Hand-over note: county fire and rescue service, drone tender

The service wants a quadcopter with a stabilised gimbal camera for finding missing people, spotting forest fires and surveying incidents. Two neighbouring counties may join the tender. We should plan for 200 aircraft a year. It is a premium product, judged on flight time and upkeep as well as price.

What they need:

- 48 minutes of hover with the camera on board.
- Up to 3 kg of payload, camera unit included. Crews will change payloads at the roadside by hand.
- Under 10 kg ready to fly with the camera.
- It must stand on their 1.5 m square landing pad, propellers included.
- One person must stow it without tools in the vehicle's tray: 1,200 by 800 mm, with 600 mm of headroom.
- Zoom, wide and thermal pictures together. The camera must look from 25° above the airframe's level to straight down, turn round without end, and hold the horizon through 40° of roll either way. They want 100°/s on every axis.
- Rotor shake must not spoil the zoom picture.
- With the power off, the camera must not touch the pad, whichever way it hangs.
- Work in rain, from −15 to 40 °C.
- Battery changes without tools, by gloved hands.
- The tender asks for spares. Their workshop must be able to replace a damaged arm, leg or camera and keep the airframe.

Our own shop mills, turns, prints, bends tube and sheet, welds, and assembles electronics. Our regular suppliers cover castings, forgings, plastics and rubber moulding, extrusion, springs, sheet cutting, composites, circuit boards, heat treatment and plating.

---

**1. Loads from the flights**

I take 8.5 kg with the camera, an estimate until we weigh one. That is 83 N, or 21 N per rotor. The gimbal is about 1.66 kg of it, so a full 3 kg payload makes 9.8 kg and 24 N per rotor. Full thrust is reckoned at 57 N per rotor, and this sizes the arms. For the payload mounts I take 4 g, and for landing 3 g on both skids.

**2. Propellers between the pad and the tray**

Hover power falls as propellers grow. The motors stand 672 mm apart with 648 mm propellers, so the aircraft covers 672 + 648 = 1,320 mm square.

- 500 mm propellers need about 1.3 times the lifting power, and the flight drops below 40 minutes.
- 740 mm propellers on motors 760 mm apart just fill the pad. On the same hinges they fold to about 1,220 mm, too long for the tray.

The price is only about 20 mm between front and rear discs, as the motors lean.

**3. Arms that pass each other**

Plug-off arms would leave loose parts and open connectors at the roadside, so the arms fold. Front arms swing back 120° and rear arms forward. In one plane their 28 mm tubes would collide. Each hinge is therefore rolled 10° about its tube, and the axes cross 46 mm apart, leaving 18 mm between tubes. The blades turn outward first, then the front arms fold, then the rear.

A spring plunger locks each open arm through a tongue. A polyurethane strip holds it folded.

- **Tube:** carbon, 28 mm with a 1 mm wall. At the socket's mouth, 57 N × 274 mm / 553 mm³ = 28 MPa. Across the screw holes it is 35 MPa if the tube works alone.
- **Hinge:** 57 N × 320 mm over bushes 27 mm apart gives 0.68 kN on each. Root and socket are milled 7075, the pins 5 mm stainless steel.
- **Frame:** two 1.5 mm plates of 7075, 20 mm apart, clamp the roots. At the first screws each plate carries 57 × 343 / 21.5 = 0.9 kN.

**4. Direct-drive rotors**

At 170 rpm per volt a motor gives 0.056 N m per ampere: 1.1 N m at 20 A and 1.9 N m at 34 A. Hover needs about 0.7 N m at 2,200 rpm, or 0.8 N m with full payload, so no reducer is needed. Two 688 bearings carry the shaft, and a circlip holds it against lift.

Each motor leans 3° about its tube. In hover that adds 21 × sin 3° × 0.475 = 0.5 N m of yaw to the propeller's own 0.7 N m.

Blades are moulded in PA6-GF30. Carbon would be stiffer but needs laying up by hand, 1,600 times a year.

**5. Battery behind, camera ahead**

A 22.2 V, 30 Ah pack holds 666 Wh. At an estimated 780 W, 94% of it lasts 0.8 h. Its 2.35 kg sits 71 mm behind the centre, against the gimbal's 1.66 kg at 115 mm ahead. A 3 kg payload moves the balance about 16 mm forward, which the front rotors must trim.

The pack slides in from the rear. Two captive thumb screws hold the door.

**6. Three gimbal axes**

All three use the same direct drive, rated 0.15 N m and 0.3 N m at peak, on 6801 bearings. I ask each to reach 120°/s in 0.1 s, which is 21 rad/s².

| Axis | Estimated inertia | Torque needed |
|---|---|---|
| Yaw | 0.006 kg m² | 0.13 N m |
| Roll | 0.003 kg m² | 0.06 N m |
| Pitch | 0.002 kg m² | 0.04 N m |

This works only if the load is balanced, so the camera stands 19 mm ahead of the yaw axis to offset the yoke and arm behind it. Yaw runs on a slip ring. Roll stops at ±47°. Pitch stops 32° up and 102° down.

**7. Soft mount and quick coupling**

Rotors turn at 37 Hz in hover. Six silicone bellows aim for 16 Hz, which lets about a quarter of the shake through: 1 / ((37/16)² − 1). They are centred on the yaw axis, so the load hangs level. Nylon pins catch it after 4 mm of stretch.

Screws would need a tool at the roadside, so the payload goes in by a 60° twist on three lugs. One lug is wider, so it enters only one way. A wave spring clamps the lugs with 90 N, three times the weight of 3 kg. A sprung button locks the twist.

**8. Legs**

The 22 mm carbon legs lean 18°. At 3 g and 9.8 kg each takes 144 N at a 77 mm offset, or 34 MPa. Each leg leaves its bracket by one bolt.

**9. Rain**

A lip rises 2.5 mm behind the shell's seam, except at the arms and leg brackets. The belly's cable openings have rims, and its drains lie clear of the battery. Gaskets and O-rings seal the camera's plates and lenses, but not its pivots. The pod's deck is closed but for the motor's screws and a rubber insert round its leads.

**10. Cables**

- Each arm carries supply and signal leads inside its tube, and rear arms an antenna lead too. Coils give 80 mm of slack; folding takes 56 mm.
- Arm plugs carry 45 A against a 35 A limit.
- The 24 slip-ring tracks are six for supply, twelve for the yaw motor and encoder, four for Ethernet and two for CAN. Three 1 A tracks per pole set the payload's fuse at 3 A.

**Making**

- **Injection moulding:** ASA shells and domes, PC-ABS battery bay, PA6-GF30 pods and blades. The tools are dear at this volume, but the shells' wells and posts and the blades' twist suit no cheaper process. The shapes need draft and near-even walls.
- **Laser cutting:** frame plates, arm lid, optics carrier, acrylic trim, pads and gaskets, all flat.
- **Turning, then milling:** motor bases, bells, pod covers, gimbal drives, yaw head and hub, antenna bases, tube inserts and yoke caps. Bearing seats are round and bored from the ends.
- **Turning:** pins, posts, blade bushes, yaw sleeve and flux rings. Motor shafts are also hardened and ground.
- **Milling:** hinges, propeller hubs, leg brackets, damper plates, payload coupling, yaw arm, yoke, and camera face and back. Pockets have cutter-sized corners.
- **Extrusion:** the camera housing, one constant section.
- **Nylon printing:** battery door, leg tees and skid plugs, without tools.
- **Rubber moulding:** EPDM skid caps and silicone isolators.
- **Spring coiling:** the release button's spring, in stainless wire.
- **Circuit boards:** power, speed-control, encoder and contact boards, varnished except on the contact tracks.
- **Bought:** carbon tubes, battery, motor windings and magnets, bearings, slip ring, plungers, connectors, avionics, antennas, camera modules and fasteners.

**Assembly and service**

1. Fit spacers, power board, hinge roots and leg brackets to the lower plate.
2. Build and pin the arms, and plug in their leads while the frame is open.
3. Add the upper plate with its electronics, then the belly shell and battery bay.
4. Build the gimbal, twist it into its damper, and screw the damper's posts to the frame.
5. Close the top shell; fit legs, battery and door.
6. Take the battery out again and fit the propellers last.

A replacement arm needs the top shell and upper plate off to reach its plug. Legs and camera come off from outside.

**Check against the brief**

The model that follows has no larger pack and bay, no parachute, no wider pitch stop and no clear view all round yet. The pack, its bay, the parachute and the pitch stop must be in place before release, and so must the view unless the service can do without it.

- **48 minutes:** missed. The estimate just reaches it and leaves no landing reserve. With a fifth of the pack left it is 0.8 × 666 / 780 = 0.68 h, or 41 minutes. The flight controller starts home in time to land with that fifth. The pack and its bay must grow by about half, clear of the camera's arm that turns just below them. Their shape, the balance and the flight time with all the added weight have to be worked out, and the flight then tested.
- **3 kg payload:** to be tested. Reckoned thrust is 228 N against 96 N of weight. Once the aircraft has grown to 10 kg with the camera, a full payload makes 11.3 kg, which is 111 N, and 39 MPa in the legs on landing.
- **Under 10 kg:** 8.5 kg estimated without the additions; to be weighed. At 10 kg, hover takes 780 × (10/8.5)^1.5 = 995 W, so 48 minutes with a fifth of the pack left need 995 Wh, or 1.2 kg more battery. That leaves 0.3 kg for the parachute, the larger bay and the extra cells that cold calls for, and what they weigh beyond it must come off other parts.
- **1.5 m pad:** met, 1,320 mm square.
- **Vehicle tray:** met, about 1,010 × 640 × 450 mm folded, without tools.
- **Camera angles and speed:** view missed upward, both aft and toward the front motors, though the axes reach +32° to −102°, ±47° roll and endless yaw. Horizon missed sideways: there the aircraft's roll falls on the pitch axis, which stops at 32° up, not 40°. That stop must open further, and the room for it has to be worked out. The 120°/s is to be tested. Turned sideways and down, the camera sees the skids, and half aft a leg; turned aft and up, the battery bay blocks its view, and toward a front motor and up, the motor's pod and blades do. We must ask the service whether turning the whole aircraft will do there, as hanging the camera lower takes longer legs. If it won't do, the drop that clears the bay, the pods and the turning blades has to be worked out, and whether the folded aircraft then still fits under the tray's 600 mm. A lower camera still sees skids and legs, so these would have to swing up in flight.
- **Three pictures together:** to be tested. All three cameras are fitted, but their video shares one Ethernet line and one radio.
- **Steady zoom picture:** to be tested.
- **Camera off the pad:** met. Its farthest corner swings within 92 mm of an axis crossing 101 mm up, which leaves 9 mm, or 5 mm with the damper stretched to its pins. Long grass will touch it.
- **Rain:** to be tested. Motors rely on varnish and bearing shields, and gimbal drives on narrow gaps. If water enters where the seam has no lip, or by the battery door's open slots, those places need seals or baffles.
- **−15 to 40 °C:** to be tested. The steel motor rings sit 0.07 mm tight on aluminium and lose 0.03 mm of that at −15 °C, so they keep their grip if tolerances take less than the other 0.04 mm. A cold pack gives less, which its new size has to cover.
- **Battery and payload by hand:** no tools needed; gloves to be tested.
- **Workshop repair:** met, though arms are slow. The spares are four different arms, one leg for either side and the gimbal.
- **Price at 200 a year:** not costed, nor is the upkeep; the tender needs both.

One risk stays: with four rotors and one battery, losing either brings the aircraft down. It must get a parachute with its own battery and trigger, which also stops the rotors. Its size, a place clear of the domes and the folded blades, and lines that pull on the frame and not on the shell have to be worked out. Its lowest opening height is to be tested, and below that nobody may be underneath.

design.py (build123d, millimetres) builds the pieces and their assembly, and ends with product, the parts list, where each made piece names the folder of its shop programs. Its other words: bodies: what moves as one, the first standing still; joins: how the copies of a body hold; joints: a tree, each at 0 in the pose drawn; stops: copies that meet at the end of a range; springs: their two ends; cables: drawn only; order: each copy with the way it comes from, and how far; show: about six seconds of the product at work; bends: pressed aside as the other moves; yearly: how many are made in a year; spec: the ratings, loads, sizes and flows of such a product; drives: what moves each axis; tools: tool points with their payload; balances: it walks, flies, swims or balances. Part 1 of 4:

FILE: design.py
"""Public-safety quadcopter: four folding arms, folding propellers, two GNSS domes and a three-axis gimbal camera."""

import functools
import math

from build123d import *


CUT = Mode.SUBTRACT
CLEAR = {2: 2.4, 2.5: 2.9, 3: 3.4, 4: 4.5}  # ISO 273 medium clearance holes
PITCH = {2: 0.4, 2.5: 0.45, 3: 0.5, 4: 0.7, 6: 1.0}
LEAD_IN = 0.4
SLIP = 0.04  # off the shaft of a pilot or pin
TIGHT = 0.04  # onto a pressed shaft
BEARING_FIT, JOURNAL_FIT = 0.01, -0.004  # outer rings are pressed into N7 seats; the shafts slide into the inner rings, which wave washers preload
RING_TIGHT = 0.07  # a steel ring on an aluminium spigot, tight down to -20 C
PRELOAD = 0.2  # wave washers are drawn this much higher than their seats
NYLON_TIGHT = 0.12
GLUE = 0.1

# Layout
MOTOR_XY = 336
ARM_Z = 300
ARM_SWEEP = 42  # from the cross axis
ARM_LENGTH = 308  # hinge face to motor axis
MOTOR_CANT = 3  # about the tube, for yaw authority
HINGE_ROLL = 10  # front arms fold upward and rear arms downward, so that they pass
FOLD = 120
SKID_X, SKID_Z, SKID_LENGTH = 179, 17, 370
LEG_LEAN = 18
LEG_LENGTH = 250  # skid axis to the mouth of the bracket
GIMBAL_Y, CAMERA_Z = -115, 101
CAMERA_AHEAD = 19  # of the yaw axis, so that the camera balances the yoke and the yaw arm

# Centre frame
PLATE = 1.5
FRAME_GAP = 20
LOWER_Z = ARM_Z - FRAME_GAP / 2 - PLATE
UPPER_Z = ARM_Z + FRAME_GAP / 2
DECK_Z = UPPER_Z + PLATE
LOWER_OUTLINE = [(34, -153), (50, -122), (74, -84), (72, -60), (72, 60), (74, 84), (62, 125), (61, 152)]
UPPER_OUTLINE = [(38, -78), (58, -106), (72, -88), (58, -70), (58, 70), (72, 88), (58, 106), (44, 90)]
LOWER_WINDOWS = [(0, -115, 36, 40), (0, -56, 48, 26), (0, 5, 40, 50), (0, 72, 40, 34), (0, 122, 70, 44)]  # x, y, width, length
UPPER_WINDOWS = [(-48, -42, 10, 26), (48, -42, 10, 26), (-47, 32, 10, 22), (47, 32, 10, 22), (0, 0, 30, 40)]
SPACERS = [(x, y) for y in (-25, 50) for x in (-37.5, 37.5)]
SHELL_POST = 10
NOSE_SCREWS, NOSE_POST = [(x, -139) for x in (-32, 32)], 15
POWER_SIZE, POWER_Y, POWER_LIFT, BOARD = (64, 84), 4, 10, 1.6
POWER_HOLES = [(x, y) for y in (-37, 37) for x in (-27, 27)]
MOTOR_PADS = {"plus": (11, 33), "minus": (18, 27)}  # on the power board, in each quarter
BATTERY_PADS = (7, -21)
POWER_PLUGS = {"flight": (28.5, 22), "radio": (-28.5, 22), "payload": (0, -29)}  # their leads leave sideways, over the nearest edge
LEAD_HOLES = {"battery": 4.4, "motor": 3, "controller": 2.5}  # plated, for the soldered leads
ARM_PLUG, ARM_PLUG_X, ARM_PLUG_LAP = (24.6, 7.9, 15.8), -72, 8  # a pair of Powerpole housings, one over the other; x along the arm from its hinge face
CONTROLLER, CONTROLLER_Y, CONTROLLER_PAD = (46, 64, 12), 2, 2
GNSS, GNSS_Y = (44, 26, 9), -58
RADIO, RADIO_Y = (56, 34, 11), 68
MODULE_SCREW_X = 17

# Shell: half outlines from nose to tail, by height
SHELL_WALL = 1.8
BELLY_Z, SEAM_Z, ROOF_Z = 283, 299, 303
DRAFT = 1
LIP, LIP_PLAY, LIP_TOP = 1.3, 0.5, 301.5  # it stands behind the seam and turns rain away
PAYLOAD_HOLE, BATTERY_HOLE, COAMING = (0, GIMBAL_Y, 14, 14), (0, -47, 30, 14), 2.5  # in the belly, with rims against water
VENTS = [(x, y) for y in (-38, 38) for x in (-68, 68)]  # they drain the belly, clear of the battery
FLANK = {
    BELLY_Z: [(30, -170), (53, -151), (70, -124), (74, -60), (74, 60), (71, 124), (65, 160), (40, 178)],
    SEAM_Z: [(31, -181), (57, -160), (76, -132), (82, -60), (82, 60), (75, 130), (67, 166), (42, 186)],
    ROOF_Z: [(31, -178), (55, -157), (73, -130), (79, -60), (79, 60), (72, 128), (63, 163), (41, 183)],
}
ROOF = {
    ROOF_Z: FLANK[ROOF_Z],
    311: [(34, -147), (51, -132), (65, -111), (69, -56), (69, 58), (64, 114), (55, 146), (38, 166)],
    320: [(38, -107), (48, -97), (55, -84), (58, -48), (58, 56), (55, 96), (48, 116), (35, 134)],
    327: [(40, -60), (43, -55), (45, -48), (46, -34), (46, 53), (44, 68), (41, 79), (32, 92)],
    330: [(24, -20), (27, -17), (29, -12), (30, -5), (30, 42), (29, 49), (27, 55), (22, 60)],
}
SHOULDER = {  # x along the arm from the hinge face, y toward the hinge
    276: [(-33, -14), (-33, 14), (-37, 18), (-52, 18), (-52, -18), (-37, -18)],
    SEAM_Z: [(-26, -22), (-26, 21), (-32, 27), (-92, 27), (-76, -35), (-36, -35)],
    320: [(-30, -18), (-30, 16), (-35, 21), (-62, 21), (-55, -25), (-37, -25)],
}
COLLAR_R, COLLAR_FACE = 19, -24.3
CHEEK = {312: (38, 63), 318.5: (40, 62), 329: (42, 47)}  # from and to x, by height
CHEEK_Y = (-60, 56)
INSERT_AT, INSERT_SLOPE, INSERT_THICK = (47, 0, 329), 35, 1
INSERT = [(2, -36), (11, -30), (16, -4), (15, 40), (5, 52), (2, 52)]
DOME_Y, DOME_Z = 130, (307.5, 319)  # front, rear
DOME_R, DOME_SKIRT, DOME_TOP_R, DOME_HEIGHT, DOME_WALL = 29.5, 11, 26.3, 48, 1.8
DOME_WELL, DOME_NUB_Y = 32, -21.5
ANTENNA_BASE_R, ANTENNA_BASE, ANTENNA_SCREW_R = 27.3, 4, 15
SEAL_D, SEAL_CORD = 44, 1.5
HELIX_D, HELIX_HEIGHT = 24, 38

# Arm hinge: x along the arm from its face, y toward the pin
ROOT_R, ROOT_LENGTH, ROOT_BORE = 17, 24, 14
GRIP_LENGTH, SLEEVE_LENGTH = 9, 48.5  # they hold the cables and line the bore
GRIP_SQUEEZE, GROMMET_SQUEEZE = 0.5, 0.4  # on the radius, an eighth of the rubber
ARM_LEADS = {"plus": (0, 1, 3.5), "minus": (0, -3.7, 3.5), "signal": (-3.8, 3.3, 1.5), "coax": (3.8, 3.3, 1.5)}  # y, z and diameter in the grips
BUFFERS, BUFFER_D, BUFFER, BUFFER_SEAT = [(-7.5, -9.6), (-7.5, 9.6)], 5, 2.5, 2.2  # they press the tongue against the latch pin
TANG_WIDTH, TANG_END = 30, -58
TANG_ROWS, SHELL_ROW, TANG_Y = (-35, -53), -43, 11
PIVOT, STOP_ARM = (-12, 24), 9.5
DETENT, DETENT_LENGTH, DETENT_ARM, DETENT_ANGLE = 3, 18, 6.3, FOLD - 14  # a strip on the knuckle; the stop pin snaps over it and keeps the arm folded
DETENT_AT = (PIVOT[0] + DETENT_ARM * math.cos(math.radians(DETENT_ANGLE)), PIVOT[1] + DETENT_ARM * math.sin(math.radians(DETENT_ANGLE)))
PIN_D, PIN_HEAD = 5, (7, 1.5)
KNUCKLE_R, KNUCKLE_HALF = 6.5, 15
BUSH = (5, 7, 5, 10, 1)  # bore, outside, length, flange, flange thickness
EAR = (16.1, 21)
EAR_R = 6
SOCKET_R, SOCKET_LENGTH, SOCKET_FLOOR, SOCKET_WEB = 16.3, 34, 4, 6
RIB, RIB_END, RIBS = 2.2, 22, [(40, 25), (122, 19.5), (150, 19.5)]  # angle, height
TONGUE_Y, TONGUE_HALF, TONGUE_LENGTH = (-16, -11), 5, 17
LATCH_X, LATCH_FACE, LATCH_TRAVEL, LATCH_THREAD, LATCH_HOLE = -8, -22, 4.5, 8, 5.2
TONGUE_PLAY = 0.2
LATCH_TAPER = (2.2, 0.4)  # length and rise of the pin's tip, which draws a nearly open arm home
TUBE_D, TUBE_WALL, TUBE_SCREW = 28, 1, 17
TUBE_SEAT = 16  # the screw heads' flats
TUBE_HOLE = 3.1  # close on the screws, which set the motor's cant
INSERT_LENGTH = 22

# Pod and motor: z from the tube's axis
POD_R, POD_INSIDE = 32.7, 29.6
POD_DECK = (8, 10.5)
POD_CROWN, POD_SKIRT, POD_WAIST = 15, -17, -13.5
SLEEVE_END, TUBE_END = -60, -32
TUBE_LENGTH = ARM_LENGTH + TUBE_END - SOCKET_FLOOR
COVER_Z, COVER_SEAT, COVER_FLOOR, COVER_FOOT, COVER_R = -12, -15.5, -21.5, -27.5, 29
ROD_STUD, SOLDER_ROOM = COVER_FLOOR - COVER_FOOT, 7
COVER_SCREW_R, COVER_SCREW_ANGLES = 25.8, (30, 150, 210, 330)
ESC_PLUS, ESC_MINUS, ESC_SIGNAL, ESC_PHASES = (-14.2, 3.6), (-14.2, -3.6), (-1.5, 21.5), [(7.3, y) for y in (-7.2, 0, 7.2)]
ESC_COAX, ESC_COAX_HOLE = (2, 14.4), 4.5  # the rod antenna's lead and its plug pass through the board
ESC_D, ESC_PAD, ESC_SCREW_R, ESC_SCREW_ANGLES = 56, 0.5, 24, (60, 180, 300)
PHASE_HOLE, PHASE_HOLE_D, PHASE_BOSS_TOP = (21.5, 0), 8, 13  # the deck's only opening, raised and sealed
ROD_LENGTH = 112
BEARING, BALL = (8, 16, 5), 2.4  # 688
MOTOR_BOLT_R = 14
MOTOR_BEARINGS, MOTOR_SHAFT_END = (11.5, 24), 9.8
STATOR_Z, STATOR_D, STATOR_BORE = (21.5, 29.5), 69, 40
BELL_R, RING_Z, RING_BORE, BELL_TOP = 38, (21, 32), 73, 36.5
BELL_INSIDE_R = RING_BORE / 2 - 1.5  # within the spigot of the flux ring
SHAFT_HEAD, CLIP_GROOVE = 12, 0.9
HUB_SCREW_X, HUB_WIDTH, HUB_TOP = 10.5, 16, 43
BLADE_PIVOT, BLADE_ROOT, BLADE_ROOT_R, BLADE_BUSH, WASHER = 20, 5.5, 8.5, 6, 0.5
BLADE_Z = HUB_TOP + WASHER + BLADE_ROOT / 2
STRAP_Z, STRAP = HUB_TOP + 2 * WASHER + BLADE_ROOT, 3.5
BLADE = [  # from the pivot: leading edge y, trailing edge y, their heights, thickness, thickness of the edges
    (11, 7.6, -7.6, 0, 0, 5.3, 4.4), (24, 10.2, -15.6, 2.2, -3.4, 5.2, 2.6), (69, 18.5, -32.6, 5.4, -9.9, 4.1, 1.2), (78, 19, -33.4, 5.6, -10.2, 4, 1.2),
    (155, 16.9, -30.5, 3.9, -8.3, 3.3, 1), (245, 10.8, -20.5, -0.8, -6.6, 2.3, 0.9), (261, 9.7, -18.3, -1.9, -6.7, 2, 0.9), (304, 1, -6, -5.6, -6.7, 1.1, 0.9),
]  # blunt edges

# Legs
LEG_D, SKID_D = 22, 18
LEG_FLOOR, LEG_SCREW, LEG_SOCKET, LEG_BOLT = 11, 26, 36, 24
BRACKET_WIDTH, BRACKET_NECK, BRACKET_SHELL_SEAT = 30, 302.5, 310
BRACKET_PLATE_SCREWS = [(51, y) for y in (-9, 9)]
BRACKET_SHELL_SCREWS = [(68, y) for y in (-9, 9)]
WHIP_AT, WHIP_Z, WHIP_HOLE = (117, 11.5), (236, 272), 3.1
TEE_R, TEE_HALF, TEE_NECK_R, TEE_HEIGHT, TEE_BOLT_Y, TEE_FLAT = 12, 32, 13.3, 36, 22, 12.5
NUT = 2.4  # ISO 4032 M3
CAP_LENGTH, CAP_FLOOR, CAP_BORE = 32, 6, SKID_D - 0.5

# Battery and bay
BATTERY, BATTERY_Y = (90, 210, 62), -34
BAY_X, BAY_Y, BAY_Z, BAY_WALL, BAY_CORNER = 51, (-55, 179), 206, 2, 16
BAY_SCREWS = [(x, y) for y in (-32, 40, 146) for x in (-56, 56)]
BAY_FLANGE_X, BAY_SEAT, BAY_RAKE = 63, 280, 4.5
DOOR, DOOR_EAR, DOOR_SCREWS, DOOR_LUG = 3, 183.5, [(x, 277) for x in (-57.5, 57.5)], 8  # the ears' rear face; x and z of the thumb screws, which stand clear behind the bay
DOOR_WEB, DOOR_INSERT, RETAINER_D = 2.5, (168.5, 174.5), 6
DOOR_PEGS, DOOR_PEG = [(x, 171) for x in (-18, 18)], (12, 3)  # they hook the door's foot into the floor
DOOR_FOAM = (60, 6, 4.5)  # squeezed by a third
BATTERY_Z = BAY_Z + BAY_WALL
BATTERY_PLAY = 1  # at each side, and twice that above, for the pack's tolerance and swell; foam centres it
BATTERY_TOP = BATTERY_Z + BATTERY[2] + 2 * BATTERY_PLAY
BAY_RIBS, BAY_STOP_X, BAY_FOAM_Y = (-25, 50, 105, 160), 29, 14
SOCKET_Z, SOCKET_SCREWS = BATTERY_Z + 13, [(x, -6) for x in (-20, 20)]

# Damper and coupling: y from the yaw axis
DAMPER_Z, DAMPER_PLATE, DAMPER_GAP, DAMPER_WEB = 236, 8, 17, 2
DAMPER_TOP = DAMPER_Z + DAMPER_PLATE
HANGER_Z = DAMPER_TOP + DAMPER_GAP
ISOLATORS = [(s * x, y) for x, y in ((55, -36), (66, -16), (55, 52)) for s in (-1, 1)]  # centred on the yaw axis, over the load
ISOLATOR_R, ISOLATOR_NECK, ISOLATOR_BORE, LOBE_R = 8.5, 12, 9, 10.5
ISOLATOR_WAIST, ISOLATOR_WALL, ISOLATOR_HEAD = 6.5, 2, 2
DROP_GAP = 4  # the stretch at which the drop pins take the load, about 4 g
DAMPER_OUTLINE = [(26, -36), (31, -32), (33, -27), (55, -36), (67, -8), (46, 6), (46, 24), (58, 44), (49, 58), (34, 40)]
POSTS = [(x, y) for y in (-29, 29) for x in (-26, 26)]
POST_D = 7.5
POST_LENGTH = LOWER_Z - HANGER_Z - DAMPER_PLATE
BAYONET_PLAY, LATCH_PLAY = 0.2, 0.1  # on the neck; on the button and its tooth
BAYONET_SPRING, BAYONET_SEAT = (51.6, 56.3, 0.35, 0.6), 1.5  # bore, outside, strip and working height of the wave spring that clamps the lugs; its recess
RAMP = (7, 0.9)  # length and rise of the lugs' way up
NECK_D, LUG_R, LUG, LUGS, TWIST = 44, 25.5, 3, {90: 18, 210: 14, 330: 14}, 60  # widths by angle: the wide lug lets the head in one way only
COUPLING_R, COUPLING_HEIGHT, COUPLING_EAR = 33, 13, 2.5
CONTACTS = [6.1 + 1.27 * k for k in range(10)]  # radii of the spring pins and their tracks
PIN_BLOCK_Y, PIN_BLOCK, PIN_NECK = 11.8, (26, 14, 6), (12, 9)
PIN_BLOCK_SCREWS = [(x, PIN_BLOCK_Y) for x in (-10, 10)]
COUPLING_SCREWS = [(x, y) for y in (-26, 26) for x in (-26.5, 26.5)]
BUTTON_WIDTH, BUTTON_FRONT, BUTTON_TRAVEL, BUTTON_SPRING_Z = 14, -38.5, 3, 7.3
TOOTH, BUTTON_GROOVES = 5, (2.2, 4.6)
SPRING_Y, SPRING_D, SPRING_WIRE = (-20, -9), 4, 0.4

# Gimbal motor, the same on each axis: z from the back of its base
DRIVE_R, DRIVE_HEIGHT, DRIVE_FLANGE, DRIVE_PILOT = 22.5, 16.5, 3.5, (29, 5.5)
DRIVE_BEARING, DRIVE_BEARINGS, DRIVE_WASHER = (12, 21, 5), (-4, 5.5), 0.9  # 6801; the working height of its wave washer
DRIVE_STATOR_Z, DRIVE_STATOR_D, DRIVE_STATOR_BORE = (5, 12), 39, 24
DRIVE_RING_Z, DRIVE_RING_BORE, DRIVE_FLOOR = (4.1, 15.9), 42.2, 13.5
DRIVE_BASE_BOLT_R, DRIVE_SHAFT_BOLT_R, DRIVE_BORE, SHAFT_PILOT = 17, 11, 8.4, 15
ENCODER_D, ENCODER_HOLE, ENCODER_THICK, ENCODER_SCREW_X = 28.6, 16.8, 1, 12.3
ENCODER_MAGNET, ENCODER_MAGNET_Z = (10, 16), (-10, -6)
HUB_PILOT, HUB_FLANGE_R, HUB_ACCESS = (22, 2), 20.5, 5.2  # the idle bearing's hub; it covers the driver's way to the screws of the pitch motor

# Gimbal
YAW_R, YAW_SEAM, YAW_FOOT, YAW_BASE_Z, YAW_THREAD = 28, 218.5, 208.8, 227.5, 52
HUB_R, HUB_FOOT = 20, 194.5
YAW_ROTOR_Z = YAW_BASE_Z - DRIVE_HEIGHT
INDEX_Z, DIMPLE_ANGLE = 231, 48
CONTACT_LIFT, CONTACT_D = 10, 38.6
SLIP_RING, SLIP_RING_FLANGE, SLIP_RING_ANGLE = (7.9, 23, 4, 5), (20, 8.5, 2.5), 150  # diameter and length of its body and of its rotor
ROLL_STOP, PITCH_STOPS, STOP_LUG = 47, (-32, 102), (6, 26)  # the lug's width and reach
NECK_WIDTH, NECK_DEPTH, NECK_WALL, NECK_BEND, NECK_LID = 27, 12, 2, 70, 1.5
LID_SCREW_ANGLES, LID_BOSS = (5, 35, 60), 6.4
BRIDGE_Y, BRIDGE_X, YOKE_HEIGHT, BRIDGE_HEIGHT, YOKE_CHANNEL = (88, 96), 57, 40, 27, 9
NECK_Y = BRIDGE_Y[1] + DRIVE_HEIGHT + 1.5
NECK_TOP = YAW_ROTOR_Z - 3 - CAMERA_Z
YOKE_X, YOKE_CAP_R, YOKE_CAP_X, YOKE_SCREW_Z = 66, 26.3, (56, 72, 75), 8.5
CAMERA = (110, 100)
CAMERA_AXIS = (-65, -51, 45, 53)  # the back's outside and inside, the face's inside and outside; from the pitch axis
GASKET, GASKET_SEAT, GASKET_STOP = 1, 0.8, 5  # free and squeezed; the pads round the screws that set it
CAMERA_WALL, CAMERA_WAIST, CAMERA_WAIST_HALF = 1.8, 52.5, 27
CAMERA_SCREWS = [(x, y) for y in (-45, 45) for x in (-50, 50)]
CORNER_SEAT = 3.5
BEZEL, BEZEL_WIDTH, BEZEL_STEPS = 1.5, 2.2, (4, 2.5, 21, 14)  # where the raised rim starts and ends: top, right, bottom, left
BARREL_SEAL, BARREL_GROOVE = 1.5, (1, 3.1)  # O-ring cord; its groove, from the face's inside
ZOOM_AT, ZOOM_D = (19.5, 7.5), 50
WIDE_AT, WIDE_D = (-33, 21.5), 24
THERMAL_AT, THERMAL_D = (-32.5, -23.5), 27
LIGHT_AT, LIGHT = (29.5, -37), (19, 3)
ZOOM_PANEL = [(-9.5, 36.5), (-9.5, -4.5), (7.5, -21.5), (48.5, -21.5), (48.5, 27), (39, 36.5)]
ZOOM_FACET = (42.5, 29.8, 14, 2.2, -45)
WIDE_PANEL = [(-51.2, -3), (-13.5, -3), (-13.5, 46.5), (-38.2, 46.5), (-51.2, 33.5)]
THERMAL_PANEL = [(-50, -6), (-50, -34.5), (-41, -43.5), (6.5, -43.5), (6.5, -24.5), (-12, -6)]
LIGHT_PANEL = [(9.5, -24.5), (9.5, -46.2), (40, -46.2), (52, -34.2), (52, -24.5)]
CARRIER_POSTS, CARRIER_GAP = [(30, 40), (-7, 40), (-43, -9), (-4, -36)], 20
CARRIER_Z = CAMERA_AXIS[2] - CARRIER_GAP
OPTIC_SCREWS = [(WIDE_AT[0], WIDE_AT[1] + d) for d in (-8, 8)] + [(THERMAL_AT[0], THERMAL_AT[1] + d) for d in (-8, 8)]
ZOOM_SCREWS = [(ZOOM_AT[0] + x, ZOOM_AT[1] + y) for x, y in ((-17, 25), (-17, -25), (17, -25))]
ZOOM_BACK = CARRIER_Z - 65
COMPUTER, COMPUTER_X, COMPUTER_SCREWS = (72, 48, 10), 12, [(x, y) for y in (-19, 19) for x in (-31, 31)]
GIMBAL_CONTROLLER, GIMBAL_CONTROLLER_X, GIMBAL_CONTROLLER_SCREWS = (25, 40, 7), -16, [(0, -14), (0, 14)]
BACK_FLOOR = 2


def polar(r, angles):
    return [(r * math.cos(math.radians(a)), r * math.sin(math.radians(a))) for a in angles]


def square(r):
    """Four places on a circle, between the axes."""
    return polar(r, (45, 135, 225, 315))


def both_sides(half):
    return [*half, *((-x, y) for x, y in reversed(half) if x)]


# Places. The arms count front left, front right, rear left, rear right, as seen from ahead.
CORNERS = [(-1, -1), (1, -1), (-1, 1), (1, 1)]
HINGE_SIDE = [-sx * sy for sx, sy in CORNERS]
ARMS = [Pos(sx * MOTOR_XY, sy * MOTOR_XY, ARM_Z) * Rot(0, 0, 90 - sx * (90 - sy * ARM_SWEEP)) for sx, sy in CORNERS]
TANGS = [arm * Pos(-ARM_LENGTH, 0, 0) for arm in ARMS]
HINGES = [tang * Rot(sx * HINGE_ROLL + (180 if side < 0 else 0), 0, 0) for tang, (sx, _), side in zip(TANGS, CORNERS, HINGE_SIDE)]
UPRIGHT = [tang * Rot(sx * HINGE_ROLL, 0, 0) for tang, (sx, _) in zip(TANGS, CORNERS)]
PODS = [arm * Rot(-side * MOTOR_CANT, 0, 0) for arm, side in zip(ARMS, HINGE_SIDE)]
TUBE_TWISTS = [sx * HINGE_ROLL + side * MOTOR_CANT for (sx, _), side in zip(CORNERS, HINGE_SIDE)]  # between the holes at the two ends of each tube
ROTORS = [pod * Rot(0, 0, 90) for pod in PODS]
BLADES = [rotor * Rot(0, 0, a) * Pos(BLADE_PIVOT, 0, 0) for rotor in ROTORS for a in (0, 180)]
RIGHT_LEG = Pos(SKID_X, 0, SKID_Z) * Rot(0, -LEG_LEAN, 0)
LEGS = [Rot(0, 0, 180) * RIGHT_LEG, RIGHT_LEG]
BRACKET_LEVEL = (RIGHT_LEG * Pos(0, 0, LEG_LENGTH)).inverse()  # the airframe's axes, seen from a leg bracket
DOMES = [Pos(0, -DOME_Y, DOME_Z[0]), Pos(0, DOME_Y, DOME_Z[1])]
INSERTS = [Pos(-INSERT_AT[0], 0, INSERT_AT[2]) * Rot(0, 180 - INSERT_SLOPE, 0) * Pos(0, 0, -INSERT_THICK), Pos(*INSERT_AT) * Rot(0, INSERT_SLOPE, 0)]
TRIMS = [  # on the windows' edges that cables bend over
    *(Pos(x, LOWER_WINDOWS[1][1] + LOWER_WINDOWS[1][3] / 2, LOWER_Z) for x in (-7.2, 7.2)),
    *(Pos(x - math.copysign(width / 2, x), y, UPPER_Z) * Rot(0, 0, math.copysign(90, x)) for x, y, width, _ in UPPER_WINDOWS[:4]),
]
YAW = Pos(0, GIMBAL_Y, 0)
COUPLING = Pos(0, GIMBAL_Y, DAMPER_TOP)
CENTRE = Pos(0, GIMBAL_Y - CAMERA_AHEAD, CAMERA_Z)
EYE = CENTRE * Rot(90, 0, 0)
YOKES = [CENTRE * Rot(0, 180, 0), CENTRE]
DRIVES = [  # yaw, roll, pitch, and the idle bearing opposite
    YAW * Pos(0, 0, YAW_BASE_Z) * Rot(180, 0, 0),
    CENTRE * Pos(0, BRIDGE_Y[1], 0) * Rot(-90, 0, 0),
    CENTRE * Pos(-CAMERA_WAIST, 0, 0) * Rot(0, -90, 0),
    CENTRE * Pos(CAMERA_WAIST, 0, 0) * Rot(0, 90, 0),
]
FLIP = Rot(180, 0, 0)
SIDE = Plane((0, 0, 0), (1, 0, 0), (0, -1, 0))  # x and z, seen from -y
END = Plane.YZ  # y and z, seen from +x


def tang_holes(rows):
    return [tuple((tang * Pos(x, y, 0)).position)[:2] for tang in TANGS for x in rows for y in (-TANG_Y, TANG_Y)]


def on_both_legs(points):
    return [(s * x, y) for s in (-1, 1) for x, y in points]


def shifted(points, dy, dx=0):
    return [(x + dx, y + dy) for x, y in points]


MODULE_SCREWS = [(x, y) for y in (GNSS_Y, RADIO_Y) for x in (-MODULE_SCREW_X, MODULE_SCREW_X)]
UPPER_SCREWS = tang_holes(TANG_ROWS) + on_both_legs(BRACKET_PLATE_SCREWS)
LOWER_SCREWS = UPPER_SCREWS + on_both_legs(BRACKET_SHELL_SCREWS)


# Sketch and feature helpers


def outline(points, r=0):
    """A polygon, its corners rounded by r."""
    turning = sum(a[0] * b[1] - b[0] * a[1] for a, b in zip(points, [*points[1:], points[0]]))
    with BuildSketch() as sketch:
        Polygon(*(points if turning > 0 else points[::-1]), align=None)
        if r:
            fillet(sketch.vertices(), r)
    return sketch.sketch


def discs(points, d):
    with BuildSketch() as sketch:
        with Locations(*points):
            Circle(d / 2)
    return sketch.sketch


def panel(x, y, width, length, r=0):
    return outline([(x + i * width / 2, y + j * length / 2) for i, j in ((-1, -1), (1, -1), (1, 1), (-1, 1))], r)


def slot(x, y, length, width, angle=0):
    with BuildSketch() as sketch:
        with Locations((x, y)):
            SlotOverall(length, width, rotation=angle)
    return sketch.sketch


def sector(inner, outer, spoke, count, r):
    """The window between two of count straight spokes, centred on +x."""
    with BuildSketch() as sketch:
        Circle(outer)
        Circle(inner, mode=CUT)
        tip = spoke / 2 / math.sin(math.pi / count)
        Polygon((tip, 0), *((tip + x, y) for x, y in polar(3 * outer, (-180 / count, 180 / count))), align=None, mode=Mode.INTERSECT)
        fillet(sketch.vertices().filter_by(lambda v: abs(v.Y) > 0.01), r)
    return sketch.sketch


def octagon(x, y, corner):
    return both_sides([(x - corner, -y), (x, corner - y), (x, y - corner), (x - corner, y)])


def blended(sketches, r):
    """The sketches as one, with its inside corners rounded by r."""
    with BuildSketch() as sketch:
        for one in sketches:
            add(one)
        face = sketch.face()
        fillet([v for v in sketch.vertices() if sum(face.is_inside((v.X + x, v.Y + y)) for x, y in polar(0.2, range(3, 360, 15))) > 13], r)
    return sketch.sketch


def pad(sketch, start, end, plane=Plane.XY, mode=Mode.ADD):
    """Extrudes the sketch between two heights over the plane."""
    extrude(plane.offset(start) * sketch, abs(end - start), dir=plane.z_dir * math.copysign(1, end - start), mode=mode)


def pocket(sketch, start, end, plane=Plane.XY):
    pad(sketch, start, end, plane, CUT)


def drill(points, d, start, end, plane=Plane.XY):
    pocket(discs(points, d), start, end, plane)


def tap_blind(points, d, face, depth, plane=Plane.XY):
    """A thread of that depth (negative: against the plane's normal), and its pilot two pitches further."""
    drill(points, d, face, face + depth, plane)
    drill(points, d - PITCH[d], face, face + depth + math.copysign(2 * PITCH[d], depth), plane)


def turn(section, place=Location(), mode=Mode.ADD):
    """Revolves (radius, height) points about the place's z."""
    revolve(place * (SIDE * outline(section)), Axis.Z.located(place), mode=mode)


def bevel(points, floor, top, mode=Mode.ADD):
    """A pad that narrows upward, or a pocket that narrows downward, at 45 degrees."""
    if mode == CUT:
        extrude(Plane.XY.offset(top) * outline(points, top - floor + 1.1), floor - top, taper=45, mode=CUT)
    else:
        extrude(Plane.XY.offset(floor) * outline(points), top - floor, taper=45)


def ring(bore, outside, start, end):
    return [(bore / 2, start), (outside / 2, start), (outside / 2, end), (bore / 2, end)]


def turned(section):
    with BuildPart() as part:
        turn(section)
    return part.part


def flat(sketch, thickness):
    with BuildPart() as part:
        pad(sketch, 0, thickness)
    return part.part


ALONG_X = Rot(0, 90, 0)


# Shell


def drawn_in(points, wall):
    """The outline of the room inside: each side moves in by wall."""
    xs, ys = [p[0] for p in points], [p[1] for p in points]
    cx, cy, hx, hy = (max(xs) + min(xs)) / 2, (max(ys) + min(ys)) / 2, (max(xs) - min(xs)) / 2, (max(ys) - min(ys)) / 2
    return [(cx + (x - cx) * (1 - wall / hx), cy + (y - cy) * (1 - wall / hy)) for x, y in points]


def level(points, z, place=Location()):
    return place * Pos(0, 0, z) * outline(points)


def taper(sketch, foot, end, mode=Mode.ADD, angle=DRAFT):
    """A moulded pad or hollow that narrows from its foot to its end."""
    extrude(Plane.XY.offset(foot) * sketch, end - foot, taper=angle, mode=mode)


def collar(wall):
    r, face = COLLAR_R - wall, COLLAR_FACE - wall
    with BuildPart() as part:
        turn([(0, -34), (r + 1, -34), (r + 1, face - 1.7), (r, face), (0, face)], ALONG_X)
        pad(outline([(-35, -25), (face - 0.5, -25), (face, 0), (face - 0.5, 25), (-35, 25)]), -25, 25, SIDE, Mode.INTERSECT)
    return part.part


@functools.cache
def hull(wall):
    """The body with its shoulders, cheeks and dome wells; with a wall, the room inside it."""
    rise = {BELLY_Z: wall, SEAM_Z: 0, ROOF_Z: -wall / 2}
    with BuildPart() as part:
        loft([level(drawn_in(both_sides(half), 1.15 * wall), z + rise[z]) for z, half in FLANK.items()], ruled=True)
        loft([level(drawn_in(both_sides(half), (1.15 if z in rise else 0.6) * wall), z + rise.get(z, -wall)) for z, half in ROOF.items()])
        for tang, side in zip(TANGS, HINGE_SIDE):
            loft([level(drawn_in([(x, side * y) for x, y in points], 1.15 * wall), z - ARM_Z + wall * step, tang) for (z, points), step in zip(SHOULDER.items(), (1, 0, -1))], ruled=True)
            add(tang * Pos(0, 0, SEAM_Z - ARM_Z) * collar(wall))
        for s in (-1, 1):
            ends = [(CHEEK_Y[0] + wall + k / 2, CHEEK_Y[1] - wall - k / 2) for k in range(3)]
            loft([level([(s * (x0 + wall), y0), (s * (x1 - wall / 2), y0), (s * (x1 - wall / 2), y1), (s * (x0 + wall), y1)], z - wall) for (z, (x0, x1)), (y0, y1) in zip(CHEEK.items(), ends)], ruled=True)
        taper(discs([(0, DOME_Y)], 2 * (DOME_WELL - 0.5 - wall)), DOME_Z[1] - 14, DOME_Z[1] - wall, angle=2)
        for dome in DOMES:
            well = [polar((DOME_WELL + wall + flare) / math.cos(math.pi / 12), range(15, 360, 30)) for flare in (0, 9)]
            loft([level(well[0], -wall, dome), level(well[1], 26 - wall, dome)], ruled=True, mode=CUT)
    return part.part


def shell_windows():
    """The openings across the seam, for the hinge roots, the leg brackets and the whip antennas' leads."""
    window = lambda half, low, top: outline(both_sides([(half, low), (half + 0.8, SEAM_Z), (half, top)]))
    with BuildPart() as part:
        for tang in TANGS:
            pad(window(TANG_WIDTH / 2 + 0.5, LOWER_Z + 1, UPPER_Z + 0.5), -38, -20, Plane(tang * Pos(0, 0, -ARM_Z) * END.location))
        for s in (-1, 1):
            pad(window(BRACKET_WIDTH / 2 + 0.5, LOWER_Z - 1.2, BRACKET_NECK), s * 62, s * 95, END)
            pad(discs([(20, SEAM_Z)], 3), s * 70, s * 90, END)
    return part.part


def make_top_shell():
    outside, room = hull(0), hull(SHELL_WALL)
    post_top, waist = DECK_Z + SHELL_POST, on_both_legs(BRACKET_SHELL_SCREWS)
    with BuildPart() as hollow:
        add(room)
        for points, d, foot in ((tang_holes([SHELL_ROW]), 7.5, DECK_Z), (SPACERS, 9, post_top), (waist, 9, BRACKET_NECK), (NOSE_SCREWS, 10, LOWER_Z + PLATE + NOSE_POST)):
            taper(discs(points, d), foot, foot + 14, CUT, -DRAFT)
    with BuildPart() as part:
        add(outside)
        add(hollow.part, mode=CUT)
        split(bisect_by=Plane.XY.offset(SEAM_Z), keep=Keep.TOP)
        add(shell_windows(), mode=CUT)
        drill(tang_holes([SHELL_ROW]) + SPACERS + waist + NOSE_SCREWS, CLEAR[3], BRACKET_NECK, 335)
        taper(discs(SPACERS, 6.2), post_top + 2.5, 335, CUT, -DRAFT)
        taper(discs(waist, 6.2), BRACKET_SHELL_SEAT, 320, CUT, -DRAFT)
        taper(discs(NOSE_SCREWS, 6.6), DOME_Z[0], 320, CUT, -DRAFT)
        for dome in DOMES:
            drill(polar(ANTENNA_SCREW_R, (90, 210, 330)), CLEAR[3], -4, 1, Plane(dome))
            drill([(0, 0)], 10, -4, 1, Plane(dome))
    return part.part


def seam_lip():
    rim, outer = both_sides(FLANK[ROOF_Z]), SHELL_WALL + LIP_PLAY
    with BuildPart() as part:
        taper(outline(drawn_in(rim, outer)), LIP_TOP, BELLY_Z + 1, angle=-DRAFT)
        taper(outline(drawn_in(rim, outer + LIP)), LIP_TOP, BELLY_Z + 1, CUT)
        loft([level(drawn_in(both_sides(FLANK[z]), SHELL_WALL / 2), z) for z in (BELLY_Z, SEAM_Z)] + [level(both_sides(FLANK[SEAM_Z]), ROOF_Z)], ruled=True, mode=Mode.INTERSECT)
        for tang, side in zip(TANGS, HINGE_SIDE):
            taper(Pos(0, 0, -ARM_Z) * tang * panel(-55, -4 * side, 90, 72), LIP_TOP, BELLY_Z, CUT)
        taper(panel(0, 3, 200, 42), LIP_TOP, BELLY_Z, CUT)
    return part.part


def make_belly_shell():
    outside, room = hull(0), hull(SHELL_WALL)
    with BuildPart() as part:
        add(outside)
        add(room, mode=CUT)
        split(bisect_by=Plane.XY.offset(SEAM_Z), keep=Keep.BOTTOM)
        add(seam_lip())
        for x, y, length, width in (PAYLOAD_HOLE, BATTERY_HOLE):
            pad(panel(x, y, length + 3, width + 3, 6.5), BELLY_Z + 1, BELLY_Z + SHELL_WALL + COAMING)
        taper(discs(tang_holes([SHELL_ROW]), 9.4), min(SHOULDER) + 1, LOWER_Z)
        taper(discs(BAY_SCREWS, 8), BELLY_Z + 1, LOWER_Z)
        for x in (-32, 32):  # these ribs and the stud hold the battery down
            taper(slot(x, 70, 180, 1.5, 90), BELLY_Z + 0.5, BATTERY_TOP)
        taper(discs([(0, 0)], 4), BELLY_Z + 0.5, BATTERY_TOP)
        add(shell_windows(), mode=CUT)
        drill(tang_holes([SHELL_ROW]) + BAY_SCREWS, CLEAR[3], 270, LOWER_Z)
        taper(discs(tang_holes([SHELL_ROW]), 6.4), min(SHOULDER) - 1, min(SHOULDER) + 3, CUT)
        drill(shifted(POSTS, GIMBAL_Y), POST_D + 0.7, 280, LOWER_Z)
        for hole in (PAYLOAD_HOLE, BATTERY_HOLE):
            taper(panel(*hole, 5), BELLY_Z - 1, LOWER_Z, CUT, -DRAFT)
        for x, y in VENTS:
            pocket(slot(x, y, 30, 3, 90), 280, LOWER_Z)
        drill([tuple((tang * Pos(SHELL_ROW, 0, 0)).position)[:2] for tang in TANGS], 3, min(SHOULDER), min(SHOULDER) + SHELL_WALL + 1)  # drains
    return part.part


def make_shoulder_insert():
    return flat(outline(INSERT, 1), INSERT_THICK)


def make_dome():
    inner = ANTENNA_BASE_R + GLUE
    with BuildPart() as part:
        turn([(inner, 0), (DOME_R, 0), (DOME_R - 0.2, DOME_SKIRT), (DOME_R - 1, DOME_SKIRT + 1), (DOME_TOP_R, DOME_HEIGHT), (0, DOME_HEIGHT),
              (0, DOME_HEIGHT - DOME_WALL), (DOME_TOP_R - DOME_WALL, DOME_HEIGHT - DOME_WALL), (inner - 0.6, DOME_SKIRT), (inner - 0.5, ANTENNA_BASE), (inner - 0.05, ANTENNA_BASE)])
        fillet(part.edges().filter_by(GeomType.CIRCLE).group_by(Axis.Z)[-1], 2)
        taper(discs([(0, DOME_NUB_Y)], 3), DOME_HEIGHT, DOME_HEIGHT + 0.7, angle=30)
    return part.part


ANTENNA_BASE_SECTION = [(4, 0), (ANTENNA_BASE_R - LEAD_IN, 0), (ANTENNA_BASE_R, LEAD_IN), (ANTENNA_BASE_R, ANTENNA_BASE - LEAD_IN), (ANTENNA_BASE_R - LEAD_IN, ANTENNA_BASE), (4, ANTENNA_BASE)]


def make_antenna_base():  # the ground plane
    with BuildPart() as part:
        turn(ANTENNA_BASE_SECTION)
        turn(ring(SEAL_D - 0.6, SEAL_D + 2 * SEAL_CORD + 0.8, 0, 0.78 * SEAL_CORD), mode=CUT)
        drill(polar(ANTENNA_SCREW_R, (90, 210, 330)), 3, 0, ANTENNA_BASE)
    return part.part




def frame_plate(half, windows):
    with BuildSketch() as sketch:
        add(outline(both_sides(half), 3))
        for tang in TANGS:
            with Locations(Pos(0, 0, -ARM_Z) * tang * Pos(SHELL_ROW - 3, 0, 0)):
                RectangleRounded(29, TANG_WIDTH, 3)
        for window in windows:
            add(panel(*window, 4), mode=CUT)
    return sketch.sketch


def make_lower_plate():
    with BuildPart() as part:
        pad(frame_plate(LOWER_OUTLINE, LOWER_WINDOWS), 0, PLATE)
        drill(LOWER_SCREWS + tang_holes([SHELL_ROW]) + SPACERS + NOSE_SCREWS + shifted(POWER_HOLES, POWER_Y) + shifted(POSTS, GIMBAL_Y), CLEAR[3], 0, PLATE)
        drill(BAY_SCREWS, 4.2, 0, PLATE)  # self-clinching nuts M3, of the grade for hard sheet
    return part.part


def make_upper_plate():
    with BuildPart() as part:
        pad(frame_plate(UPPER_OUTLINE, UPPER_WINDOWS), 0, PLATE)
        drill(UPPER_SCREWS + tang_holes([SHELL_ROW]) + SPACERS + MODULE_SCREWS, CLEAR[3], 0, PLATE)
    return part.part


def make_controller_pad():
    with BuildPart() as part:
        pad(panel(0, 0, *CONTROLLER[:2], 3), 0, CONTROLLER_PAD)
        pocket(panel(0, 0, 30, 44, 3), 0, CONTROLLER_PAD)
    return part.part


def make_power_board():
    with BuildPart() as part:
        pad(panel(0, 0, *POWER_SIZE, 3), 0, BOARD)
        drill(POWER_HOLES, 3.2, 0, BOARD)
        drill(both_sides([BATTERY_PADS]), LEAD_HOLES["battery"], 0, BOARD)
        drill([(sx * x, sy * y) for sx, sy in CORNERS for x, y in MOTOR_PADS.values()], LEAD_HOLES["motor"], 0, BOARD)
    return part.part


def bay_plan(wall):
    front, back = BAY_Y
    return outline(both_sides([(BAY_X - BAY_CORNER - 0.4 * wall, front + wall), (BAY_X - wall, front + BAY_CORNER + 0.4 * wall), (BAY_X - wall, back + 10)]))


def bay_end(z):
    """The y of the tray's raked rear end."""
    return BAY_Y[1] - BAY_RAKE * (z - BAY_Z) / (BELLY_Z - BAY_Z)


def bay_room():
    """What the core takes out of the tray: the inside, and all behind its open rear end."""
    with BuildPart() as part:
        taper(bay_plan(BAY_WALL), BELLY_Z, BATTERY_Z)
        taper(panel(0, 103.5, 2 * BAY_FLANGE_X + 10, 39), BELLY_Z, BAY_SEAT - 1, angle=4)  # clears the rear shoulders
        pad(outline([(BAY_Y[1], BAY_Z), (BAY_Y[1] + 40, BAY_Z), (BAY_Y[1] + 40, BELLY_Z), (BAY_Y[1] - BAY_RAKE, BELLY_Z)]), -90, 90, END)
    return part.part


def make_battery_bay():
    bosses, guide, wall = shifted(SOCKET_SCREWS, BATTERY_Y), BATTERY[0] / 2 + BATTERY_PLAY, BAY_X - BAY_WALL + 0.3
    stop = BATTERY_Y - BAY_Y[0] - 1.5
    with BuildPart() as part:
        taper(bay_plan(0), BELLY_Z, BAY_Z)
        pad(panel(0, 80, 2 * BAY_FLANGE_X, 238, 4), BAY_SEAT, BELLY_Z)
        for x, z in DOOR_SCREWS:
            taper(panel(x, DOOR_INSERT[0] + 3, DOOR_LUG + 0.2, 10, 1), BAY_SEAT, z - DOOR_LUG / 2)
        add(bay_room(), mode=CUT)
        for s in (-1, 1):
            for y in BAY_RIBS:  # ramped toward the mouth
                taper(outline([(s * guide, y - 1), (s * guide, y + 0.5), (s * wall, y + 6.5), (s * wall, y - 1)]), BATTERY_Z, BATTERY_Z + 45, angle=0.6)
            taper(slot(s * BAY_STOP_X, BATTERY_Y - stop / 2, stop, 2, 90), BATTERY_Z, BATTERY_Z + 30, angle=0.6)  # the pack stops here, not on its socket
        for y in (-2, 58, 120):
            pocket(panel(0, y, 64, 44, 6), BAY_Z, BATTERY_Z)
        for x, y in DOOR_PEGS:
            pocket(slot(x, y, DOOR_PEG[0] + 1, DOOR_PEG[1] + 0.6), BAY_Z, BATTERY_Z)
        taper(discs(bosses, 7.5), BATTERY_Z, SOCKET_Z - 5)
        drill(bosses, CLEAR[3], BAY_Z, SOCKET_Z)
        drill(BAY_SCREWS, CLEAR[3], BAY_SEAT, BELLY_Z)
        drill(DOOR_SCREWS, 4, 0.5 - DOOR_INSERT[0], -BAY_Y[1], SIDE)  # heat-set inserts M3
    return part.part


def make_battery_door():
    inner, top = BAY_Y[1], BAY_SEAT - 2
    with BuildPart() as part:
        pad(panel(0, (BAY_Z + top) / 2, 2 * BAY_X, top - BAY_Z, 3), -inner - DOOR, -inner, SIDE)
        for x, z in DOOR_SCREWS:
            s, low, high = math.copysign(1, x), z - 5.5, z + 5.5
            pad(outline([(bay_end(low), low), (DOOR_EAR, low), (DOOR_EAR, high), (bay_end(high), high)]), x - s * 5.5, x + s * 5.5, END)
            pad(panel(s * BAY_X, z - 5, 10, 16, 1), -DOOR_EAR, -inner, SIDE)
        for s in (-1, 1):  # these wedges close the tray's raked end
            pad(outline([(inner, BAY_Z + 18), (inner - 1, BAY_Z + 22), (inner + 0.6 - BAY_RAKE, top), (inner, top)]), s * (BAY_X - 3), s * (BAY_X - 0.5), END)
        drill(DOOR_SCREWS, CLEAR[3], -DOOR_EAR, -inner, SIDE)
        drill(DOOR_SCREWS, RETAINER_D - 0.3, DOOR_WEB - DOOR_EAR, -DOOR_INSERT[0], SIDE)  # the captive screws' threads draw back into these, as far as their retainers
        pad(panel(0, inner - 4.5, 60, 15, 1), BAY_Z - 2.8, BAY_Z - 0.3)
        pad(panel(0, inner + DOOR / 2, 58, DOOR), BAY_Z - 0.3, BAY_Z)
        for x, y in DOOR_PEGS:
            pad(slot(x, y, *DOOR_PEG), BAY_Z - 0.3, BATTERY_Z - 0.3)
        drill([(0, BATTERY_Z + BATTERY[2] / 2)], 18, -inner - DOOR, -inner, SIDE)  # for the battery's button
        for x in (-30, -18, 18, 30):
            pocket(slot(x, BATTERY_Z + 31, 26, 5, 90), -inner - DOOR, -inner, SIDE)
    return part.part


# Arm hinge


def stop_lug():
    """The knuckle's outline, with the face that the stop pin meets when the arm is folded."""
    meet = FOLD + math.degrees(math.asin(PIN_D / 2 / STOP_ARM))
    near, far = ((PIVOT[0] + x, PIVOT[1] + y) for x, y in polar(KNUCKLE_R - 1, [meet]) + polar(11.5, [meet]))
    return [(PIVOT[0] + KNUCKLE_R, 8), (PIVOT[0] + KNUCKLE_R, PIVOT[1]), near, far, (-ROOT_LENGTH, 28), (-ROOT_LENGTH, 8)]


def hinge_root(hand):
    tang = Rot(-hand * HINGE_ROLL, 0, 0)
    with BuildPart() as part:
        pad(discs([(0, 0)], 2 * ROOT_R), -ROOT_LENGTH, 0, END)
        pad(outline(stop_lug()), -KNUCKLE_HALF, KNUCKLE_HALF)
        pad(discs([PIVOT], 2 * KNUCKLE_R), -KNUCKLE_HALF, KNUCKLE_HALF)
        pad(outline([(-10, -13.5), (-10, 13.5), (LATCH_FACE, 7), (LATCH_FACE, -7)]), -TONGUE_LENGTH - 2.5, 0, END)
        pad(panel(0, 0, TANG_WIDTH, FRAME_GAP, 3), TANG_END, -ROOT_LENGTH, Plane(tang * END.location))
        drill([(0, 0)], ROOT_BORE, TANG_END, 0, END)
        wall = TONGUE_Y[0] - 1.3  # room for the cutter's corners
        pocket(panel(wall / 2, 0, -wall, 2 * (TONGUE_HALF + TONGUE_PLAY), 1.6), -TONGUE_LENGTH - 0.3, 0, END)
        drill(BUFFERS, BUFFER_D + 1, -BUFFER_SEAT, 0, END)
        pocket(slot(DETENT_AT[0], 0, DETENT_LENGTH + 3.4, DETENT + 2 * GLUE, 90), DETENT / 2 - DETENT_AT[1], -PIVOT[1] - KNUCKLE_R, SIDE)
        drill([PIVOT], BUSH[1], -KNUCKLE_HALF, KNUCKLE_HALF)
        drill([(LATCH_X, 0)], LATCH_THREAD, -TONGUE_Y[0], -LATCH_FACE, SIDE)
        drill([(x, y) for x in (*TANG_ROWS, SHELL_ROW) for y in (-TANG_Y, TANG_Y)], 3, -FRAME_GAP / 2, FRAME_GAP / 2, Plane(tang))
        drill([(-20, 0)], 2.5, -ROOT_R, ROOT_R)
    return part.part


def make_right_hinge_root():
    return hinge_root(1)


def make_left_hinge_root():
    with BuildPart() as part:
        add(mirror(hinge_root(1), Plane.XY, mode=Mode.PRIVATE))
    return part.part


HINGE_PINS = [PIVOT, (PIVOT[0] + STOP_ARM, PIVOT[1])]

def make_hinge_socket():
    web = [(LATCH_FACE, 7), (-11.5, 17.5), (4, 17.5), (12, EAR[1]), (PIVOT[1] + EAR_R, EAR[1])]
    with BuildPart() as ribs:
        spokes = [Rot(0, 0, s * angle) * panel(high - 5, 0, 10, RIB) for angle, high in RIBS for s in (-1, 1)]
        pad(blended([discs([(0, 0)], 2 * SOCKET_R), *spokes], 2.6), SOCKET_WEB, RIB_END, END)
        turn([(0, SOCKET_WEB), (RIBS[0][1] + 1, SOCKET_WEB), (RIBS[0][1] + 1, SOCKET_WEB + 0.5), (SOCKET_R + 1, RIB_END), (0, RIB_END)], ALONG_X, Mode.INTERSECT)
    with BuildPart() as part:
        pad(discs([(0, 0)], 2 * SOCKET_R), 0, SOCKET_LENGTH, END)
        pad(outline([*web, *((y, -z) for y, z in reversed(web))]), 0, SOCKET_WEB, END)
        add(ribs.part)
        for s in (-1, 1):
            pad(slot(PIVOT[0] + STOP_ARM / 2, PIVOT[1], STOP_ARM + 2 * EAR_R, 2 * EAR_R), s * EAR[0], s * EAR[1])
            pad(outline([(PIVOT[0], PIVOT[1] - EAR_R), (0, 12), (0, PIVOT[1])]), s * EAR[0], s * EAR[1])
        pad(outline([(0, TONGUE_Y[0]), (5 - TONGUE_LENGTH, TONGUE_Y[0]), (-TONGUE_LENGTH, TONGUE_Y[1] - 0.8), (-TONGUE_LENGTH, TONGUE_Y[1]), (0, TONGUE_Y[1])]), -TONGUE_HALF, TONGUE_HALF)
        drill([(0, 0)], TUBE_D + GLUE, SOCKET_FLOOR, SOCKET_LENGTH, END)
        turn([(0, SOCKET_LENGTH - 0.6), ((TUBE_D + GLUE) / 2, SOCKET_LENGTH - 0.6), ((TUBE_D + GLUE) / 2 + 0.6, SOCKET_LENGTH), (0, SOCKET_LENGTH)], ALONG_X, CUT)
        drill([(0, 0)], 18, 0, SOCKET_FLOOR, END)
        drill(HINGE_PINS, PIN_D, -EAR[1], EAR[1])
        drill([(LATCH_X, 0)], LATCH_HOLE, -TONGUE_Y[1], -TONGUE_Y[0], SIDE)
        drill([(SOCKET_FLOOR + TUBE_SCREW, 0)], TUBE_HOLE, -SOCKET_R, SOCKET_R)
        pocket(slot(SOCKET_WEB / 2, 0, 9, 3.4, 90), -LATCH_FACE - 2, -LATCH_FACE, SIDE)
        for s in (-1, 1):
            tip = PIVOT[0] - EAR_R  # a lead-in for the knuckle
            pocket(outline([(tip, s * EAR[0]), (tip + 0.8, s * EAR[0]), (tip, s * (EAR[0] + 0.8))]), -PIVOT[1] - EAR_R, EAR_R - PIVOT[1], SIDE)
            drill(HINGE_PINS, PIN_HEAD[0] + 0.2, s * (EAR[1] - PIN_HEAD[1]), s * EAR[1])
            drill([(SOCKET_FLOOR + TUBE_SCREW, 0)], 6.5, s * TUBE_SEAT, s * 18)
    return part.part


PIN_R = (PIN_D - SLIP) / 2
PIN_GROOVE = (-EAR[1] - 0.1, -EAR[1] - 0.9)
HINGE_PIN_SECTION = [  # groove for DIN 6799 4
    (0, EAR[1]), (PIN_HEAD[0] / 2 - 0.3, EAR[1]), (PIN_HEAD[0] / 2, EAR[1] - 0.3), (PIN_HEAD[0] / 2, EAR[1] - PIN_HEAD[1]), (PIN_R, EAR[1] - PIN_HEAD[1]), (PIN_R, PIN_GROOVE[0]),
    (2, PIN_GROOVE[0]), (2, PIN_GROOVE[1]), (PIN_R, PIN_GROOVE[1]), (PIN_R, -EAR[1] - 2), (PIN_R - LEAD_IN, -EAR[1] - 2 - LEAD_IN), (0, -EAR[1] - 2 - LEAD_IN)]


def make_hinge_pin():
    return turned(HINGE_PIN_SECTION)


def tube_insert_section(outside, bore, length, band):
    r = (outside - 2 * TUBE_WALL) / 2 - GLUE
    return [(r - 1.2, 0), (r, 0), (r, length - 0.6), (r - 0.6, length), (bore / 2, length), (bore / 2, length - band), (r - 1.2, length - band - 2.8)]


ARM_INSERT_SECTION = tube_insert_section(TUBE_D, ROOT_BORE, INSERT_LENGTH, 9)
LEG_INSERT_SECTION = tube_insert_section(LEG_D, 9, INSERT_LENGTH - 2, 9)


def make_arm_insert():
    with BuildPart() as part:
        turn(ARM_INSERT_SECTION)
        drill([(0, TUBE_SCREW)], 3, -TUBE_D / 2, TUBE_D / 2, END)
    return part.part


# Pod, motor and propeller


POD_BORE_SECTION = [(0, SLEEVE_END), (TUBE_D / 2 + 0.32, SLEEVE_END), (TUBE_D / 2 + GLUE / 2, TUBE_END), (7, TUBE_END), (6.9, -26), (0, -26)]


def make_pod():
    deck, top = POD_DECK
    with BuildPart() as part:
        turn([(0, POD_SKIRT), (POD_R - 1.2, POD_SKIRT), (POD_R, -1), (POD_R, 1), (POD_R - 0.2, 6), (POD_R - 2.2, POD_CROWN), (0, POD_CROWN)])
        pocket(outline([(-22, POD_CROWN), (-17.5, top), (17.5, top), (22, POD_CROWN)]), -40, 40, SIDE)
        pocket(outline([(-22, POD_SKIRT), (-18.5, POD_WAIST), (18.5, POD_WAIST), (22, POD_SKIRT)]), -40, 40, SIDE)
        pad(discs([(0, 0)], 2 * SOCKET_R), SLEEVE_END, -28, END)
        turn([(0, top), (POD_R - 4.6, top), (POD_R - 3.9, POD_CROWN + 2), (0, POD_CROWN + 2)], mode=CUT)
        turn([(0, POD_SKIRT), (POD_INSIDE, POD_SKIRT), (POD_INSIDE - 0.3, deck), (0, deck)], mode=CUT)
        for x, y in polar(COVER_SCREW_R, COVER_SCREW_ANGLES):
            turn([(0, COVER_Z), (3, COVER_Z), (3.2, deck), (0, deck)], Pos(x, y, 0))
            turn([(0, COVER_Z), (1.2, COVER_Z), (1.05, deck - 1), (0, deck - 1)], Pos(x, y, 0), CUT)
        for angle in COVER_SCREW_ANGLES:
            extrude(Rot(0, 0, angle) * Pos(0, 0, deck) * panel(28.9, 0, 3, 2), COVER_Z - deck, taper=0.6)
        turn(POD_BORE_SECTION, ALONG_X, CUT)
        taper(discs([(0, 0)], 16), deck, deck - 1)
        drill([(0, 0)], 12, MOTOR_SHAFT_END - 0.6, top)  # blind, for the shaft's end
        taper(discs([PHASE_HOLE], PHASE_HOLE_D + 3), top, PHASE_BOSS_TOP)
        drill([PHASE_HOLE], PHASE_HOLE_D, deck, PHASE_BOSS_TOP)
        drill(square(MOTOR_BOLT_R), CLEAR[3], deck, top)
        drill([(TUBE_END - TUBE_SCREW, 0)], TUBE_HOLE, -SOCKET_R, SOCKET_R)
        for s in (-1, 1):
            drill([(TUBE_END - TUBE_SCREW, 0)], 6.5, s * TUBE_SEAT, s * 18)
    return part.part


POD_COVER_SECTION = [(0, COVER_FOOT), (22, COVER_FOOT), (COVER_R, -17), (COVER_R, COVER_Z), (16.5, COVER_Z), (16.5, COVER_FLOOR), (0, COVER_FLOOR)]


def make_pod_cover():
    with BuildPart() as flutes:
        turn([(15, COVER_FOOT), (15, COVER_FOOT + 1.5), (18.5, COVER_FOOT + 1.5), (COVER_R + 0.5, -15), (COVER_R + 0.5, COVER_FOOT)])
        with PolarLocations(0, 3):
            Box(80, 11, 80, mode=CUT)
    with BuildPart() as part:
        turn(POD_COVER_SECTION)
        add(flutes.part, mode=CUT)
        drill([(0, 0)], 6, COVER_FOOT, COVER_Z)
        drill([(9, 0)], 2, COVER_FOOT, COVER_FLOOR)  # drain
        drill([ESC_PLUS, ESC_MINUS], SOLDER_ROOM, COVER_Z - 3, COVER_Z)
        drill(polar(COVER_SCREW_R, COVER_SCREW_ANGLES), 3.2, COVER_SEAT, COVER_Z)
        drill(polar(COVER_SCREW_R, COVER_SCREW_ANGLES), 6.1, COVER_FOOT, COVER_SEAT)
        tap_blind(polar(ESC_SCREW_R, ESC_SCREW_ANGLES), 2.5, COVER_Z, -5)
    return part.part


def esc_outline(place, hole):
    with BuildSketch() as sketch:
        Circle(ESC_D / 2 - 0.5)
        add(discs([place], hole), mode=CUT)
        with Locations(*polar(ESC_SCREW_R, ESC_SCREW_ANGLES)):
            Circle(2.7 / 2, mode=CUT)
        with Locations(*polar(COVER_SCREW_R, COVER_SCREW_ANGLES)):
            Circle(3.7, mode=CUT)
    return sketch.sketch


def make_speed_controller():
    with BuildPart() as part:
        pad(esc_outline(ESC_COAX, ESC_COAX_HOLE), 0, BOARD)
        drill([ESC_PLUS, ESC_MINUS, *ESC_PHASES], LEAD_HOLES["controller"], 0, BOARD)
    return part.part


def make_thermal_pad():
    with BuildPart() as part:
        pad(esc_outline((0, 0), 32), 0, ESC_PAD)
        drill([ESC_PLUS, ESC_MINUS], SOLDER_ROOM - 0.6, 0, ESC_PAD)
    return part.part


SEAT_R = (BEARING[1] - BEARING_FIT) / 2
